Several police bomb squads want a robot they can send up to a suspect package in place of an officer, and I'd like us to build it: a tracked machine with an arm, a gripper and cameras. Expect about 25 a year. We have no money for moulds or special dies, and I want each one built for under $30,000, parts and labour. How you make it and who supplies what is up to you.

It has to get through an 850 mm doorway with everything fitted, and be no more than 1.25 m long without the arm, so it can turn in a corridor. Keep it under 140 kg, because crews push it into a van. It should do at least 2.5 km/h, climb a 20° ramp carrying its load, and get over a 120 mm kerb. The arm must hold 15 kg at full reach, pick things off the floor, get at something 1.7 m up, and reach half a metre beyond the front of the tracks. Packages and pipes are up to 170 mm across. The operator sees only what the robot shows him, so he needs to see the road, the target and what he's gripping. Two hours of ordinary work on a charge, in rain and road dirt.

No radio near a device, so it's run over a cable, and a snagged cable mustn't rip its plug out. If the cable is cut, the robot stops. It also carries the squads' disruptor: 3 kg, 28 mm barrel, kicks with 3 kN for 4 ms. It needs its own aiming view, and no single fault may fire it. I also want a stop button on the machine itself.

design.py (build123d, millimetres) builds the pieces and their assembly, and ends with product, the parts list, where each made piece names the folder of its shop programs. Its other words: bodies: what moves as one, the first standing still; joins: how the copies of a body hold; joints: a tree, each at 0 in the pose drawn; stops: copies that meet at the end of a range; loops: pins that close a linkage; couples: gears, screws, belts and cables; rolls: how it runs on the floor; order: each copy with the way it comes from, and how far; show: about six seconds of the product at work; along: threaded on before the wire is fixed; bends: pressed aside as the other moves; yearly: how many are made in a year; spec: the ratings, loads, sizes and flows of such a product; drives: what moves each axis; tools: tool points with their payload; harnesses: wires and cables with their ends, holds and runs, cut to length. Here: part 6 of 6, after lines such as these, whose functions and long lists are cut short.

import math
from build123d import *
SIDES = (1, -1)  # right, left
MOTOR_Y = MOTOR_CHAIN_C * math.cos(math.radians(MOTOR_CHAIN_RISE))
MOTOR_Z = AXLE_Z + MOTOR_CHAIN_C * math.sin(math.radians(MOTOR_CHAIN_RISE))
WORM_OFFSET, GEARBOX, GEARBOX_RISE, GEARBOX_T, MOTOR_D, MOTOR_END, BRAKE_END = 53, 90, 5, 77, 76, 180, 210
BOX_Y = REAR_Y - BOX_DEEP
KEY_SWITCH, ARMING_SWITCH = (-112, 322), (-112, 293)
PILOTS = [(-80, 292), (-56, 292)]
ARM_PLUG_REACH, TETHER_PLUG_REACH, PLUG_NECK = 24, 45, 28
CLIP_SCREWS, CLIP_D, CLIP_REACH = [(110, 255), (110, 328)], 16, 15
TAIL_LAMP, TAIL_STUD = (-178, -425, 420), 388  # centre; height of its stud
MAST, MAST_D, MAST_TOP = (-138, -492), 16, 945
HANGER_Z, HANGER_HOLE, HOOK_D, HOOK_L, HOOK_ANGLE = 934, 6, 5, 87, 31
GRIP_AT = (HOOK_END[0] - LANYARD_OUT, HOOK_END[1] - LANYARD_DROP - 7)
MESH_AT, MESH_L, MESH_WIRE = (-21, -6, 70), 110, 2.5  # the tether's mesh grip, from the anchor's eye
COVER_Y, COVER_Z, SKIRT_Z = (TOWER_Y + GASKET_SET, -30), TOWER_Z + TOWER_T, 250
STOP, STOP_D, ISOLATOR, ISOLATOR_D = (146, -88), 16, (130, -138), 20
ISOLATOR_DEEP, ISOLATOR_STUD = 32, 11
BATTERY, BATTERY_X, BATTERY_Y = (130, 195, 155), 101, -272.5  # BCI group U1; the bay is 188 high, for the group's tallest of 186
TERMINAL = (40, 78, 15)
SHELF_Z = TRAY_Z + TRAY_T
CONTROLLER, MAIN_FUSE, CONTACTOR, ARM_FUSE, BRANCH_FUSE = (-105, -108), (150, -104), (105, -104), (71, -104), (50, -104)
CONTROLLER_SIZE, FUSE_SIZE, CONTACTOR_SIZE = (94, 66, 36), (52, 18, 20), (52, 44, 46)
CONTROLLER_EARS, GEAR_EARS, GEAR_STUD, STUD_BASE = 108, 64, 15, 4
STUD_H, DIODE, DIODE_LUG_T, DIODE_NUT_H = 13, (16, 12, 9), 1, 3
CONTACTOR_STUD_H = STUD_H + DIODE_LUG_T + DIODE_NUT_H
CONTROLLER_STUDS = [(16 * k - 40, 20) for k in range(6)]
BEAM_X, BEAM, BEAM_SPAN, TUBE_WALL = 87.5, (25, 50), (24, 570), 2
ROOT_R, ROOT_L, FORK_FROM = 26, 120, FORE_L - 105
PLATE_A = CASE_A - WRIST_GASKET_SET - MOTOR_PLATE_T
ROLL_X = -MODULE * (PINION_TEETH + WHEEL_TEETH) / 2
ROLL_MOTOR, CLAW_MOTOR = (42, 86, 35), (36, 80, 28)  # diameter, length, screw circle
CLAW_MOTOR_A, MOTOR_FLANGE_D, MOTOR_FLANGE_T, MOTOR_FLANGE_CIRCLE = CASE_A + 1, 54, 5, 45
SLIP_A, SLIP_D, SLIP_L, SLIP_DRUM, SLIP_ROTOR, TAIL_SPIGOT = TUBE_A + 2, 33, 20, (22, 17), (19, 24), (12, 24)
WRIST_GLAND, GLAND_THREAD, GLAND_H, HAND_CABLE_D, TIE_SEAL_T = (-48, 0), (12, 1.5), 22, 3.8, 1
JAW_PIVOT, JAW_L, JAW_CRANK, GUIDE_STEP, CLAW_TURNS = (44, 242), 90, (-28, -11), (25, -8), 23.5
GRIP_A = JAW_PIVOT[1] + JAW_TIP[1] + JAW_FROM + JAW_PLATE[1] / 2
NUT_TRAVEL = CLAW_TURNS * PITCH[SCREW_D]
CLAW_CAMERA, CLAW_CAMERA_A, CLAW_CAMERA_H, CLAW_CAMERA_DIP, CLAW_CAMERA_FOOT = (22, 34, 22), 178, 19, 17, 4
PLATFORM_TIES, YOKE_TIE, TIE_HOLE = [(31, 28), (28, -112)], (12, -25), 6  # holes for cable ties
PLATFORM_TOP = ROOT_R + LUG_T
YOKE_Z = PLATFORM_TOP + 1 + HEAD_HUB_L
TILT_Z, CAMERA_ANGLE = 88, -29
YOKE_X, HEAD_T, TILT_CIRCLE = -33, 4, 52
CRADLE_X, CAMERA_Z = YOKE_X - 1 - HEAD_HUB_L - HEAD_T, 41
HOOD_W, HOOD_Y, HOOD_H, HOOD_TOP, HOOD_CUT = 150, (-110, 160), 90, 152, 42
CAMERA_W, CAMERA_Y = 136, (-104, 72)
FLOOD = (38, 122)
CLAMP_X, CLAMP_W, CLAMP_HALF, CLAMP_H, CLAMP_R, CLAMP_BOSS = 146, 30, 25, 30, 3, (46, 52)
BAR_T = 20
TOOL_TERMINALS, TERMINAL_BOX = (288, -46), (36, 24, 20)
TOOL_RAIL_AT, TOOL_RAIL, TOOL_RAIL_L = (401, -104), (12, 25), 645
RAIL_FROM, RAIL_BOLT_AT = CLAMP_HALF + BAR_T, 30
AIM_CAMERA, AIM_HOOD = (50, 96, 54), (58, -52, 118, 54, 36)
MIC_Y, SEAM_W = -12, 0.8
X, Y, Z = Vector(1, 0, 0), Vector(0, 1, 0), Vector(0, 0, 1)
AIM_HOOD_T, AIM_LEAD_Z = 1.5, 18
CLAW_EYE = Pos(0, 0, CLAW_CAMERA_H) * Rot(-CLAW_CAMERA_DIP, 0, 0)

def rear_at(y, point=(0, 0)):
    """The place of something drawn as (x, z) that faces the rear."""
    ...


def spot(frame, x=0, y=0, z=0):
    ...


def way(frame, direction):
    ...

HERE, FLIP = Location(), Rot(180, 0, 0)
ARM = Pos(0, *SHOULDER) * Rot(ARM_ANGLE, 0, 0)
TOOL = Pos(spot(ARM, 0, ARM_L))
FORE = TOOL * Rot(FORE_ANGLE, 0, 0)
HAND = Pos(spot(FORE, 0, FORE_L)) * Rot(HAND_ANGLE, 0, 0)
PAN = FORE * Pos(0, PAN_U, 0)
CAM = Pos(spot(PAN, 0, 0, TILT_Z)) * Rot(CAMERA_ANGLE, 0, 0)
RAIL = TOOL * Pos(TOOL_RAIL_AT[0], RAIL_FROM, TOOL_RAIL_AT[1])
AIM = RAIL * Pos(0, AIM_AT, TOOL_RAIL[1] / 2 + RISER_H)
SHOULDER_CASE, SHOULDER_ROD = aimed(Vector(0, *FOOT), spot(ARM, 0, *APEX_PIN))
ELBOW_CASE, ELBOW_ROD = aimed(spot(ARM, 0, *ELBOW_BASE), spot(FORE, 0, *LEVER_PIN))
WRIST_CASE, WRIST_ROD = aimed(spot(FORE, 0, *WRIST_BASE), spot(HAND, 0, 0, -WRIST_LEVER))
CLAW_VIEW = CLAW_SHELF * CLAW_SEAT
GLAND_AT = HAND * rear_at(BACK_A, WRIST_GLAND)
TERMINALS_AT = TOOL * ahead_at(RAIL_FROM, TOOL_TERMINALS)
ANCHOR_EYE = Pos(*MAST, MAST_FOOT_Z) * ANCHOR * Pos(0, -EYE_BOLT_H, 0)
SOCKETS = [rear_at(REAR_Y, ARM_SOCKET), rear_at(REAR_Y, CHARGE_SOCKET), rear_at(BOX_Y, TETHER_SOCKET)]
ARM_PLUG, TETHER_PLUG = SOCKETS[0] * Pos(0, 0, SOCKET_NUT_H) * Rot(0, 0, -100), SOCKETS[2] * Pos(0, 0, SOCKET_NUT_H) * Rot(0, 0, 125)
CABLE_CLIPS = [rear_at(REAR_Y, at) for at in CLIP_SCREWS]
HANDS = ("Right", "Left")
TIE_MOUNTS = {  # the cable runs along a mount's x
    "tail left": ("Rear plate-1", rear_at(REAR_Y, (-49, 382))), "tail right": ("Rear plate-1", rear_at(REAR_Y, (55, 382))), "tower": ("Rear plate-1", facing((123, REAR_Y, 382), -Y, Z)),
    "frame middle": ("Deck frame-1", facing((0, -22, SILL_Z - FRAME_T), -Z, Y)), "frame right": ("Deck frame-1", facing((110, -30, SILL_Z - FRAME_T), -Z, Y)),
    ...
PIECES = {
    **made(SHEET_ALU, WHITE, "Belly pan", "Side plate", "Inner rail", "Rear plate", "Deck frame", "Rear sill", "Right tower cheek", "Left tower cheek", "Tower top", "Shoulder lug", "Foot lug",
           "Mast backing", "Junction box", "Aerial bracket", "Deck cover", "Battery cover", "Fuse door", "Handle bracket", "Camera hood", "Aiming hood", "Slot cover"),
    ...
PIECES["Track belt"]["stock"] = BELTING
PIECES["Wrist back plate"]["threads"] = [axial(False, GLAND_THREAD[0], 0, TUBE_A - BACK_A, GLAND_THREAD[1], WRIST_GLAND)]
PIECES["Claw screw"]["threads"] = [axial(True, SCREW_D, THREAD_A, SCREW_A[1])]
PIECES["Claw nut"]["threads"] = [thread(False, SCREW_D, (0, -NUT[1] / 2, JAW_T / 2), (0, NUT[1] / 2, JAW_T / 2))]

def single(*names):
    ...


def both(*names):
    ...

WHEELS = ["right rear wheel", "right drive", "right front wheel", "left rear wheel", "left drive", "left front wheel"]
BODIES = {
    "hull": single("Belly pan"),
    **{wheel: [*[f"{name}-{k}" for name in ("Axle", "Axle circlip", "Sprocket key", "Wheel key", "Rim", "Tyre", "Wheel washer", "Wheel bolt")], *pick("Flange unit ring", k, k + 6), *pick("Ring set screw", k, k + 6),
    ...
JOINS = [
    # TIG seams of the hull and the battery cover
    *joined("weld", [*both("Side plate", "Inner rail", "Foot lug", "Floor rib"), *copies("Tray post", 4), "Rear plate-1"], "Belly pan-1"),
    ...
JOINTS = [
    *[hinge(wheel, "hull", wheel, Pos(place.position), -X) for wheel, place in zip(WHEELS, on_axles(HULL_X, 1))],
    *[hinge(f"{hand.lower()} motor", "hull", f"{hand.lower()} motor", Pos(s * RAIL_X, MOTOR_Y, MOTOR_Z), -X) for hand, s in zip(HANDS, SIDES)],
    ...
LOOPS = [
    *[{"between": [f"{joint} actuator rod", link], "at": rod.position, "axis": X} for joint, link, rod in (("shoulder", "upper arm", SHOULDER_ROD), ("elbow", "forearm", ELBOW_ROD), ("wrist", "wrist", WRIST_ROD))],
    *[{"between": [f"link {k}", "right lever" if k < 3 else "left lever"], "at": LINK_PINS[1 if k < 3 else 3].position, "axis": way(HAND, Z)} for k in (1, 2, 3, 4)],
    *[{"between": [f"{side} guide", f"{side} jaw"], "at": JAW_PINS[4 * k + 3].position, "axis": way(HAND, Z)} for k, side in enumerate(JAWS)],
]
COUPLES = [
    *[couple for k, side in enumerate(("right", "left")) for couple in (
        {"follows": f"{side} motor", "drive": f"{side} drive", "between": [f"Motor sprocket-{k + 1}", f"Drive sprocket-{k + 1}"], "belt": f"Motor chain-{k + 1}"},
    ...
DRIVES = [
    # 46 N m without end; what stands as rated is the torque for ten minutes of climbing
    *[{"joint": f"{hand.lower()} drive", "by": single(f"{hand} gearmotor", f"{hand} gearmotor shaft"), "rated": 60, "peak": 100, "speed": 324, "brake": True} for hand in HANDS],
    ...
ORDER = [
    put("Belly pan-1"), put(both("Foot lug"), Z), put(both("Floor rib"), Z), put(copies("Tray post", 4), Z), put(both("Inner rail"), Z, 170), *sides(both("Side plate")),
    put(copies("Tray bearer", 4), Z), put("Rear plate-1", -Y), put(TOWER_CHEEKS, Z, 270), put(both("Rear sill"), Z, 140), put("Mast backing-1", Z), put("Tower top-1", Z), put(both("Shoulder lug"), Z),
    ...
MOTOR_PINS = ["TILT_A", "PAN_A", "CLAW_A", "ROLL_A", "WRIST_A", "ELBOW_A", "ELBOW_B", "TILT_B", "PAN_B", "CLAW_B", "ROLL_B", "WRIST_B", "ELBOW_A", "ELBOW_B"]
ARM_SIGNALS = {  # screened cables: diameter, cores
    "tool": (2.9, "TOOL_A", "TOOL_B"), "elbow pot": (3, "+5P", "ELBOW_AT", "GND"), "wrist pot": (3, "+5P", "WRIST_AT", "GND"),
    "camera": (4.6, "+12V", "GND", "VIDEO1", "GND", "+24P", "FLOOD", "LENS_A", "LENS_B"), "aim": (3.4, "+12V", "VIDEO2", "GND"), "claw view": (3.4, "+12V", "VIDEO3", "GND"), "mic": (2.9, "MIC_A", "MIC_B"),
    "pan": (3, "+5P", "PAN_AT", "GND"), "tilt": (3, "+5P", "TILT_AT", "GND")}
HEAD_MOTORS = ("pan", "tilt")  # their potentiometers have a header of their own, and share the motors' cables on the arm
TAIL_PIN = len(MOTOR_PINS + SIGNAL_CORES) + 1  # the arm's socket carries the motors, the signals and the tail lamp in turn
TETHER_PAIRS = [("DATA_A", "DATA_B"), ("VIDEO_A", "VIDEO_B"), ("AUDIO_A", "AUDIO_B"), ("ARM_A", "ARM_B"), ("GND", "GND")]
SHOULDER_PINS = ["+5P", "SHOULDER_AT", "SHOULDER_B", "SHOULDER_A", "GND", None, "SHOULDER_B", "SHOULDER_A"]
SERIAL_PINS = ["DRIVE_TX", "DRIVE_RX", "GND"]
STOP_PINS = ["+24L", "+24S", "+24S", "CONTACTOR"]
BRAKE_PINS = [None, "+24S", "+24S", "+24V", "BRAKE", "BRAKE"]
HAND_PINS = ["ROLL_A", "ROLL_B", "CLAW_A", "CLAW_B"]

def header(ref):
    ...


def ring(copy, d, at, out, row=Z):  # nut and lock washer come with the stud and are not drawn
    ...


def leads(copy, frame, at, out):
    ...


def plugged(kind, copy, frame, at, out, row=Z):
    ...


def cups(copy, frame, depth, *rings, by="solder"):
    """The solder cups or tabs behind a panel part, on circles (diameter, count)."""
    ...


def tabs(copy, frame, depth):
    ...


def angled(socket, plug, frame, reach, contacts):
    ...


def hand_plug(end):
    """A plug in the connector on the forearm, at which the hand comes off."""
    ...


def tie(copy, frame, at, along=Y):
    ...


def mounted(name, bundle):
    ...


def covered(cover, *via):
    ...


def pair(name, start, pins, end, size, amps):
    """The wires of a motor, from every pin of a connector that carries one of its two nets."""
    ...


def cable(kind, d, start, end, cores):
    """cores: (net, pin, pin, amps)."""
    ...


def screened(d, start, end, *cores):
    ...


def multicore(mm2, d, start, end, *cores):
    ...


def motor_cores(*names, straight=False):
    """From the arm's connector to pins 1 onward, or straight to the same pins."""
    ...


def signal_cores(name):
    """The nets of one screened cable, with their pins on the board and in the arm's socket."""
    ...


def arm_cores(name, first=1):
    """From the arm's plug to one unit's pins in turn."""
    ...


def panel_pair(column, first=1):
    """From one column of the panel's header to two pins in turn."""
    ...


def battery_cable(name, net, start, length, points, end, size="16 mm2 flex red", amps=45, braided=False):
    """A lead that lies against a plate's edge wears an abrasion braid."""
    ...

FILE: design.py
def battery_post(k, end):
    side = SIDES[k - 1]
    return ring(f"Battery-{k}", 6, (side * (BATTERY_X + TERMINAL[0]), BATTERY_Y + end * TERMINAL[1], SHELF_Z + BATTERY[2] + TERMINAL[2]), Y * end)


def gear_stud(copy, at, size, end, out=None, lift=0):
    return ring(copy, 6, (at[0], at[1] + end * GEAR_STUD, SHELF_Z + size[2] + STUD_BASE + lift), out or Y * end)


def contactor_stud(end, out=None, lift=0):
    """Above the diode's lug and nut."""
    return gear_stud("Contactor-1", CONTACTOR, CONTACTOR_SIZE, end, out, lift + CONTACTOR_STUD_H - STUD_H)


def controller_stud(k, out=Y, lift=0):
    x, y = CONTROLLER_STUDS[k]
    return ring("Drive controller-1", 5, (CONTROLLER[0] + x, CONTROLLER[1] + y, SHELF_Z + CONTROLLER_SIZE[2] + STUD_BASE + lift), out)


def fanned(*studs):
    """One branch that fans out to studs in a row."""
    return {**studs[0], "at": (Vector(studs[0]["at"]) + Vector(studs[-1]["at"])) / 2, "pins": {str(k): stud["at"] for k, stud in enumerate(studs, 1)}}


def isolator_stud(side, out):
    return ring("Isolator-1", 6, (ISOLATOR[0] + side * ISOLATOR_STUD, ISOLATOR[1], COVER_Z - ISOLATOR_DEEP - STUD_BASE), out, -Z)


ARM_MOTORS = {"ELBOW": ("AWG18", 8), "WRIST": ("AWG20", 3)}
SMALL_MOTORS = {"ROLL": 1.2, "CLAW": 1.4, "PAN": 0.4, "TILT": 0.4}

HARNESSES = [
    battery_cable("Battery link", "+12B", battery_post(1, -1), 342, [(121, -386, 368), (0, -386, 362), (-121, -386, 368)], battery_post(2, -1), "16 mm2 flex black", braided=True),
    battery_cable("Battery plus", "+24B", battery_post(1, 1), 184, [(144, -163, 360), (150, -155, 276)], gear_stud("Main fuse-1", MAIN_FUSE, FUSE_SIZE, -1)),
    # the leads to the cover are long enough for it to tip forward onto the deck
    battery_cable("Fused lead", "+24FUSED", gear_stud("Main fuse-1", MAIN_FUSE, FUSE_SIZE, 1), 300, [(148, -48, 268), (110, -48, 310), (80, -55, 352), (105, -70, 373), (132, -98, 367)], isolator_stud(1, Y), braided=True),
    battery_cable("Switched lead", "+24ON", isolator_stud(-1, Y), 270, [(110, -85, 363), (96, -62, 335), (90, -90, 313), (90, -135, 314), (94, -166, 298), (103, -158, 275)], contactor_stud(-1), braided=True),
    battery_cable("Branch lead", "+24ON", contactor_stud(-1, -X, 2), 112, [(66, -122, 285), (50, -148, 265)], gear_stud("Branch fuse-1", BRANCH_FUSE, FUSE_SIZE, -1), "6 mm2 flex red", 7),
    battery_cable("Arm lead", "+24D", contactor_stud(1, -X, 2), 122, [(73, -104, 274), (71, -135, 273), (71, -149, 256)], gear_stud("Arm fuse-1", ARM_FUSE, FUSE_SIZE, -1), "6 mm2 flex red", 20),
    battery_cable("Controller plus", "+24D", contactor_stud(1), 212, [(85, -50, 277), (0, -46, 279), (-48, -48, 268)], controller_stud(5), amps=36, braided=True),
    battery_cable("Battery minus", "GND", battery_post(2, 1), 179, [(-142, -160, 360), (-145, -135, 276)], controller_stud(0, -Y), "16 mm2 flex black"),

    {"name": "Drive", "after": "Tray screw-1",
     "ends": {"Left out": fanned(controller_stud(2), controller_stud(1), controller_stud(0, lift=2)), "Right out": fanned(controller_stud(3), controller_stud(4)),
              "plus": gear_stud("Arm fuse-1", ARM_FUSE, FUSE_SIZE, 1), "logic": gear_stud("Branch fuse-1", BRANCH_FUSE, FUSE_SIZE, 1), "supply": header("J1"), "brakes": header("J6"),
              **{hand: leads(f"{hand} gearmotor-1", HERE, (s * 18, MOTOR_Y + GEARBOX / 2 + 2, MOTOR_Z + WORM_OFFSET + 22), -Y) for hand, s in zip(HANDS, SIDES)}},
     "holds": {"frame": mounted("frame middle", 12), "fork": {"at": (0, 65, 252), "along": Y}},
     "runs": [["Left out", 170, (-106, -56, 248), (-30, -54, 248), "frame"], ["Right out", 122, (-68, -58, 252), (-30, -56, 254), "frame"], ["plus", 105, (50, -52, 250), "frame"], ["logic", 90, (35, -56, 246), "frame"],
              covered("ties", "frame", 90, "fork"), ["supply", 85, (35, 92, 258), "fork"], ["brakes", 90, (-35, 90, 250), "fork"], *[["fork", 150, hand] for hand in HANDS]],
     "wires": [*[[f"{hand.upper()}_{pole}", f"{hand} out.{k + 1}", f"{hand}.{k + 1}", f"6 mm2 flex {colour}", 18] for hand in HANDS for k, (pole, colour) in enumerate(zip("AB", ("red", "black")))],
               *[[BRAKE_PINS[k + 3 * n], f"brakes.{k + 3 * n + 1}", f"{hand}.{n + 3}", "AWG22 white", 0.5] for k, hand in enumerate(HANDS, 1) for n in (0, 1)],
               ["GND", "Left out.3", "supply.1", "AWG12 silicone black", 20], ["+24M", "plus.1", "supply.2", "AWG12 silicone red", 20], ["+24V", "logic.1", "brakes.4", "AWG18 flex red", 4]]},
    {"name": "Drive link", "after": "Drive controller-1",
     "ends": {"board": header("J4"), "controller": {**leads("Drive controller-1", Pos(*CONTROLLER, SHELF_Z), (0, CONTROLLER_SIZE[1] / 2, 8), Y), "by": "JST XH 3", "row": X}},
     "runs": [covered("twisted", "board", 140, (-85, 0, 238), "controller")],
     "wires": [[net, f"board.{k}", f"controller.{k}", f"AWG24 {colour}", 0.02] for k, (net, colour) in enumerate(zip(SERIAL_PINS, ("yellow", "green", "black")), 1)]},
    {"name": "Stop", "after": "Tray screw-1",
     "ends": {"board": header("J5"), "coil": leads("Contactor-1", Pos(*CONTACTOR, SHELF_Z), (-10, CONTACTOR_SIZE[0] / 2, 16), Y), "stop": tabs("Stop switch-1", Pos(*STOP, COVER_Z), 34)},
     "holds": {"frame": mounted("frame right", 4)},
     "runs": [["board", 190, (40, 75, 240), (85, 40, 250), "frame"], ["frame", 60, "coil"], covered("twisted", "frame", 235, (126, -60, 262), (128, -85, 300), (160, -120, 320), (150, -92, 340), "stop")],
     "wires": [[net, f"board.{k}", end, "AWG22 orange", 1.3] for k, (net, end) in enumerate(zip(STOP_PINS, ("stop.1", "stop.2", "coil.1", "coil.2")), 1)]},
    {"name": "Hull", "after": "Socket nut-1",  # its three sockets are soldered on at the bench, and go through their walls from inside
     "ends": {"arm": header("J2"), "panel": header("J3"), "signals": header("J8"), "lift": header("J9"), "head": header("J10"),
              "socket": cups("Arm socket-1", SOCKETS[0], 20, (26, 24), (18, 16), (10, 8)), "charge": cups("Charging socket-1", SOCKETS[1], 20, (9, 2)), "tether": cups("Tether socket-1", SOCKETS[2], 20, (14, 10)),
              "key": tabs("Key switch-1", rear_at(BOX_Y, KEY_SWITCH), 24), "arming": tabs("Arming switch-1", rear_at(BOX_Y, ARMING_SWITCH), 24),
              **{f"pilot{k}": leads(f"Pilot lamp-{k}", rear_at(BOX_Y, at), (0, 0, -16), -Z) for k, at in enumerate(PILOTS, 1)},
              "shoulder": plugged("Superseal 4", "Shoulder actuator-1", SHOULDER_CASE, (0, -27, 58), -Y), "shoulder pot": plugged("M8 3", "Shoulder actuator-1", SHOULDER_CASE, (0, -27, 34), -Y)},
     "holds": {**{name: mounted(name, 14) for name in TIE_MOUNTS if name.split()[0] in HANDS}, "frame": mounted("frame signals", 6), "fan": {"at": (-72, -405, 295), "along": Z}},
     "runs": [["arm", 100, "Right front"], ["signals", 110, (48, -75, 198), "Right front"], ["panel", 105, (-50, -75, 198), "Left front"], ["lift", 100, "Left front"],
              ["head", 105, (12, 30, 245), "frame", 145, (42, -75, 215), "Right front"],
              *[covered("ties", f"{hand} front", 140, f"{hand} middle", 212, (s * 60, -395, 194), f"{hand} rear") for hand, s in zip(HANDS, SIDES)],
              ["Right rear", 150, (50, -384, 297), "socket"], ["Right rear", 85, (70, -408, 278), "charge"], ["Left rear", 140, (0, -425, 275), "Right rear"],
              ["Left middle", 130, (-55, -285, 186), (-25, -265, 172), "shoulder"], ["Left middle", 190, (-55, -295, 180), (-20, -285, 150), "shoulder pot"],
              ["Left rear", 75, "fan"], *[["fan", 80, end] for end in ("tether", "key", "arming")],
              ["fan", 63, "pilot1"], ["fan", 65, "pilot2"]],  # too short to sag onto the edge of the rear plate's window
     "wires": [*[wire for name, rating in ARM_MOTORS.items() for wire in pair(name, "arm", MOTOR_PINS, "socket.{k}", *rating)], *pair("SHOULDER", "lift", SHOULDER_PINS, "shoulder.{n}", "AWG18", 9),
               *[[net, f"panel.{k}", f"{end}.{n}", f"{size} flex {colours[n - 1]}", amps] for end, column, size, amps, *colours in (
                   ("arming", 9, "AWG22", 0.1, "yellow", "violet"), ("key", 10, "AWG20", 2.5, "red", "orange"), ("charge", 11, "AWG18", 4, "red", "black")) for net, k, n in panel_pair(column)]],
     "cables": [*[screened(d, "head" if name in HEAD_MOTORS else "signals", "socket", *signal_cores(name)) for name, (d, *nets) in ARM_SIGNALS.items()],
                screened(3, "lift", "shoulder pot", *[(net, SHOULDER_PINS.index(net) + 1, n) for n, net in enumerate(("+5P", "SHOULDER_AT", "GND"), 1)]),
                multicore(0.25, 5.5, "arm", "socket", *motor_cores(*SMALL_MOTORS, straight=True)),
                *[multicore(0.14, 2.8, "panel", end, *[(*core, 0.1) for core in panel_pair(*pins)]) for end, *pins in (("pilot2", 6), ("pilot1", 7), ("socket", 8, TAIL_PIN))],
                *[screened(2.9, "panel", "tether", *panel_pair(k + 1, 2 * k + 1)) for k in range(len(TETHER_PAIRS))]]},
    {"name": "Arm",
     "ends": {"plug": {**angled("Arm socket-1", "Arm plug-1", ARM_PLUG, ARM_PLUG_REACH, 48), "fitted_in_place": True},  # wired on last, once the cables are sleeved
              "tail": leads("Tail lamp-1", Pos(*TAIL_LAMP), (40, 0, 2), X),
              "elbow": plugged("Superseal 4", "Elbow actuator-1", ELBOW_CASE, (46, -110, 59), X), "elbow pot": plugged("M8 3", "Elbow actuator-1", ELBOW_CASE, (46, -85, 59), X),
              "wrist": plugged("Superseal 2", "Wrist actuator-1", WRIST_CASE, (36, 0, 40), X), "wrist pot": plugged("M8 3", "Wrist actuator-1", WRIST_CASE, (36, 0, 70), X),
              "hand": hand_plug(-1), "claw view": plugged("M8 3", "Claw camera-1", CLAW_VIEW * CLAW_EYE, (0, -CLAW_CAMERA[1] / 2, 0), -Y),
              "pan": plugged("M8 5", "Pan motor-1", PAN, (15, -60, ROOT_R - 16), X), "tilt": plugged("solder", "Tilt motor-1", PAN, (30, 22, TILT_Z - 10), Y),
              "camera": plugged("M8 8", "Camera-1", CAM, (58, 10, CAMERA_Z), -Z, X), "tool": plugged("M8 4", "Tool terminals-1", TERMINALS_AT, (-TERMINAL_BOX[0] / 2, 0, TERMINAL_BOX[2] / 2), -X),
              "mic": plugged("M8 3", "Microphone-1", TOOL, (CLAMP_X + CLAMP_W / 2, MIC_Y + 27, -CLAMP_H - 22), Y), "aim": plugged("M8 3", "Aiming camera-1", AIM, (0, -AIM_CAMERA[1] / 2 - 10, AIM_LEAD_Z), -Y)},
     "holds": {**{f"clip{k}": {"by": f"Cable clip-{k}", "at": spot(place, CLIP_REACH, 0, CLIP_D / 2 + 1), "along": Z} for k, place in enumerate(CABLE_CLIPS, 1)},
               "tail1": mounted("tail left", 3), "tail2": mounted("tail right", 3), "tower": mounted("tower", CLIP_D),
               **{f"beam{k}": tie("Beam-1", ARM, (BEAM_X - BEAM[0] / 2 - CLIP_D / 2, u, 10)) for k, u in enumerate((150, 275, 415, 550), 1)},
               "fore1": tie("Forearm tube-1", FORE, (27, 162, 0)), "fore2": tie("Forearm tube-1", FORE, (14, 328, 22.5)), "wrist top": mounted("wrist", 3.4),
               "deck1": tie("Camera platform-1", FORE, (PLATFORM_TIES[0][0] + 4, PLATFORM_TIES[0][1], PLATFORM_TOP + 3.5)), "deck2": tie("Camera platform-1", FORE, (PLATFORM_TIES[1][0] + 6, PLATFORM_TIES[1][1], PLATFORM_TOP + 3.5)),
               "yoke": tie("Pan yoke-1", PAN, (YOKE_TIE[0] + 5, YOKE_TIE[1], YOKE_Z + HEAD_T + 3.5)),
               "split": {"at": spot(TOOL, 140, 125, -25), "along": (0.45, -0.9, 0)}, "bar": tie("Outrigger bar-1", TOOL, (205, RAIL_FROM + 2, -26), (0.9, 0, -0.43)),
               "under": tie("Beam-1", ARM, (BEAM_X - BEAM[0] / 2 - 2.5, 515, -14), (0, 0.97, -0.24)), "waist": tie("Outrigger bar-1", TOOL, (264, CLAMP_HALF + BAR_T / 2, -66), (0.6, 0.8, 0)),
               **{f"rail{k}": tie("Tool rail-1", RAIL, (-2, y, TOOL_RAIL[1] / 2 + 3)) for k, y in ((1, 90), (2, 322))}},
     "runs": [covered("sleeve", "plug", 160, (58, -470, 255), (88, -462, 220), "clip1", 74, "clip2", 55, "tower", 272, (108, -458, 435), (80, -430, 478), spot(ARM, 67, 60, 30), "beam1", 126, "beam2", 152, spot(ARM, 67, 345, 31), "beam3", 136, "beam4",
                      390, spot(TOOL, 55, -10, -55), spot(FORE, 40, 90, -5), "fore1"),
              covered("sleeve", "tower", 80, (88, -462, 372), "tail2", 108, "tail1", 125, (-80, -459, 405), (-120, -450, 422), "tail"),
              covered("sleeve", "beam3", 150, spot(ARM, 72, 455, 45), spot(ARM, 95, 445, 85), "elbow"), ["beam3", 170, spot(ARM, 70, 470, 35), spot(ARM, 108, 470, 70), "elbow pot"],
              ["fore1", 134, spot(FORE, 72, 210, -35), "wrist"], ["fore1", 170, spot(FORE, 90, 235, -40), "wrist pot"],
              # what crosses the right track is held along the outrigger, and hangs no lower than the bar with the arm right down
              covered("grey sleeve", "beam3", 108, "under", 315, spot(TOOL, 80, -125, -58), spot(TOOL, 120, -85, -68), spot(TOOL, 175, -45, -80), spot(TOOL, 230, -5, -78), "waist", 180, spot(TOOL, 305, 78, -70), spot(TOOL, 375, 98, -72), "rail1", 234, "rail2", 102, "aim"),
              covered("sleeve", "fore1", 175, spot(FORE, 55, 195, 5), spot(FORE, 105, 180, 5), "split"), ["split", 95, "mic"], ["split", 115, spot(TOOL, 172, 68, -16), "bar", 44, "tool"],
              covered("sleeve", "fore1", 79, spot(FORE, 22, 192, 20), "hand"), ["fore1", 174, "fore2", 215, spot(HAND, -15, -45, 45), "wrist top", 150, spot(HAND, -85, 80, 60), "claw view"],
              covered("grey sleeve", "fore1", 247, spot(FORE, 36, 196, 26), spot(FORE, 36, 162, 54), spot(FORE, 35, 80, 42), "deck1", 142, "deck2", 390, spot(PAN, 50, -125, 45), spot(PAN, 0, -150, 70), spot(PAN, -20, -100, 70), "yoke"), ["deck2", 70, spot(PAN, 58, -60, 28), "pan"],
              ["yoke", 100, spot(PAN, 22, 36, 58), "tilt"], ["yoke", 190, spot(PAN, 35, 15, 56), spot(PAN, 62, 5, 60), "camera"]],
     "wires": [wire for name, rating in ARM_MOTORS.items() for wire in pair(name, "plug", MOTOR_PINS, name.lower() + ".{n}", *rating)],
     "cables": [*[screened(d, "plug", name, *arm_cores(name)) for name, (d, *nets) in ARM_SIGNALS.items() if name not in HEAD_MOTORS],
                *[cable("5x0.14 robot cable", 3.6, "plug", name, [*motor_cores(name.upper()), *[(*core, 0.02) for core in arm_cores(name, 3)]]) for name in HEAD_MOTORS],
                multicore(0.25, HAND_CABLE_D, "plug", "hand", *motor_cores("ROLL", "CLAW")),
                multicore(0.14, 2.8, "plug", "tail", ("+24P", TAIL_PIN, 1, 0.1), ("TAIL", TAIL_PIN + 1, 2, 0.1))]},
    {"name": "Flood",  # fed through the camera's housing, so that camera, hood and lamp come off at one plug
     "ends": {"camera": plugged("M8 3", "Camera-1", CAM, (52, CAMERA_Y[1], CAMERA_Z + 30), Y), "lamp": cups("Flood lamp-1", CAM * Pos(*FLOOD, HOOD_TOP), 14, (4, 2))},
     "runs": [covered("sleeve", "camera", 84, spot(CAM, 46, 124, CAMERA_Z + 45), "lamp")],
     "wires": [["+24P", "camera.1", "lamp.1", "AWG24 flex yellow", 0.45], ["FLOOD", "camera.2", "lamp.2", "AWG24 flex black", 0.45]]},
    {"name": "Hand",
     "ends": {"plug": {**hand_plug(1), "fitted_in_place": True}, "strip": {"by": "strip", "at": spot(GLAND_AT, 0, 0, -14.5), "along": way(HAND, Y), "body": "wrist"},
              "roll": {**plugged("lead", "Roll motor-1", HAND, (ROLL_X + 16, PLATE_A - ROLL_MOTOR[1], 0), -Y), "pitch": 12}, "claw": leads("Slip ring-1", HAND, (-SLIP_D / 2, SLIP_A + 8, 0), -X)},
     "holds": {"fore": tie("Forearm tube-1", FORE, (-6, 328, 22.5)), "gland": {"by": "Wrist gland-1", "at": spot(GLAND_AT, 0, 0, GLAND_H - 5), "along": way(HAND, Y)}},
     "runs": [["plug", 30, "fore", 160, spot(HAND, -48, -40, 10), "gland", 32, "strip"], ["strip", 29, "roll"], ["strip", 37, "claw"]],
     "cables": [multicore(0.25, HAND_CABLE_D, "plug", "strip", *[(net, k, k, SMALL_MOTORS[net[:-2]]) for k, net in enumerate(HAND_PINS, 1)])],
     "wires": [wire for name in ("ROLL", "CLAW") for wire in pair(name, "strip", HAND_PINS, name.lower() + ".{n}", "AWG24", SMALL_MOTORS[name])]},
    {"name": "Claw", "after": "Slip ring-1",
     "ends": {"ring": leads("Slip ring rotor-1", HAND, (0, SLIP_A + SLIP_ROTOR[1], 8), Y), "motor": plugged("solder", "Claw motor-1", HAND, (0, CLAW_MOTOR_A - CLAW_MOTOR[1], 10), -Y, X)},
     "runs": [["ring", 10, "motor"]],
     "wires": pair("CLAW", "ring", HAND_PINS[2:], "motor.{n}", "AWG24", SMALL_MOTORS["CLAW"])},
    {"name": "Tether",
     "ends": {"plug": angled("Tether socket-1", "Tether plug-1", TETHER_PLUG, TETHER_PLUG_REACH, 10), "reel": {"by": "open", "at": (MAST[0], -1005, 320), "out": (0, 0.3, 1)}},
     "holds": {**{name: {"by": "Tether grip-1", "at": spot(ANCHOR_EYE * Pos(*MESH_AT), 0, 0, z), "along": Z} for name, z in (("grip foot", 4), ("grip top", MESH_L - 4))},
               "hook": {"by": "Tether hanger-1", "at": spot(Pos(*MAST, HANGER_Z), 0, *GRIP_AT), "along": Y}, "cuff": {"at": (MAST[0], -885, 620), "along": (0, 0.7, 0.7)}},
     "runs": [covered("grey sleeve", "plug", 126, (-108, -528, 400), "grip foot", MESH_L - 8, "grip top", 222, (MAST[0] + 10, -520, 620), (MAST[0], -545, 685), "hook"),
              covered("grey spiral", "hook", 293, (MAST[0], -745, 696), "cuff"), covered("grey sleeve", "cuff", 337, (MAST[0], -957, 480), "reel")],
     "cables": [cable("5x2x0.25 screened twisted pair cable with an aramid braid for 2 kN", 8, "plug", "reel", [(net, k, k, 0.05) for k, net in enumerate(sum(TETHER_PAIRS, ()), 1)])]},  # each pair has a foil of its own
]

product = {
    "name": "Tracked bomb disposal robot",
    "yearly": 25,
    "pieces": PIECES,
    "bodies": BODIES,
    "joins": JOINS,
    "joints": JOINTS,
    "loops": LOOPS,
    "couples": COUPLES,
    "stops": [{"joint": "claw", "at": 0, "between": both("Jaw pad")}, {"joint": "claw nut", "at": NUT_TRAVEL, "between": single("Claw nut", "Jaw stop")}],
    "bends": [["Slot flap-1", copy] for copy in single("Shoulder actuator", "Shoulder actuator rod")],
    "rolls": {"along": Y, "wheels": [[wheel, f"Tyre-{k}"] for k, wheel in enumerate(WHEELS, 1)], "driven_by": "right drive"},  # both sides drive, and the tyres run inside the tracks
    "drives": DRIVES,
    "tools": [{"on": "Palm-1", "at": spot(HAND, 0, GRIP_A), "payload_kg": 15}],
    "order": ORDER,
    "harnesses": HARNESSES,
    "show": [
        {"move": {"right drive": 360, "left drive": 360, "shoulder": 50, "elbow": -55, "pan": 60, "tilt": 20}, "seconds": 1.6},
        {"move": {"shoulder": 15, "elbow": -52, "wrist": 5, "claw": 360 * CLAW_TURNS, "pan": 0, "tilt": 5}, "seconds": 1.5},
        {"move": {"claw": 1800}, "seconds": 0.7},
        {"move": {"shoulder": 60, "elbow": -45, "wrist": -15, "claw roll": 180}, "seconds": 1.5},
        {"move": {"right drive": 0, "left drive": 0, "shoulder": 0, "elbow": 0, "wrist": 0, "claw roll": 0, "claw": 0, "tilt": 0}, "seconds": 1.5},
    ],
    "spec": {"grams": 120000, "volts": 24},
}
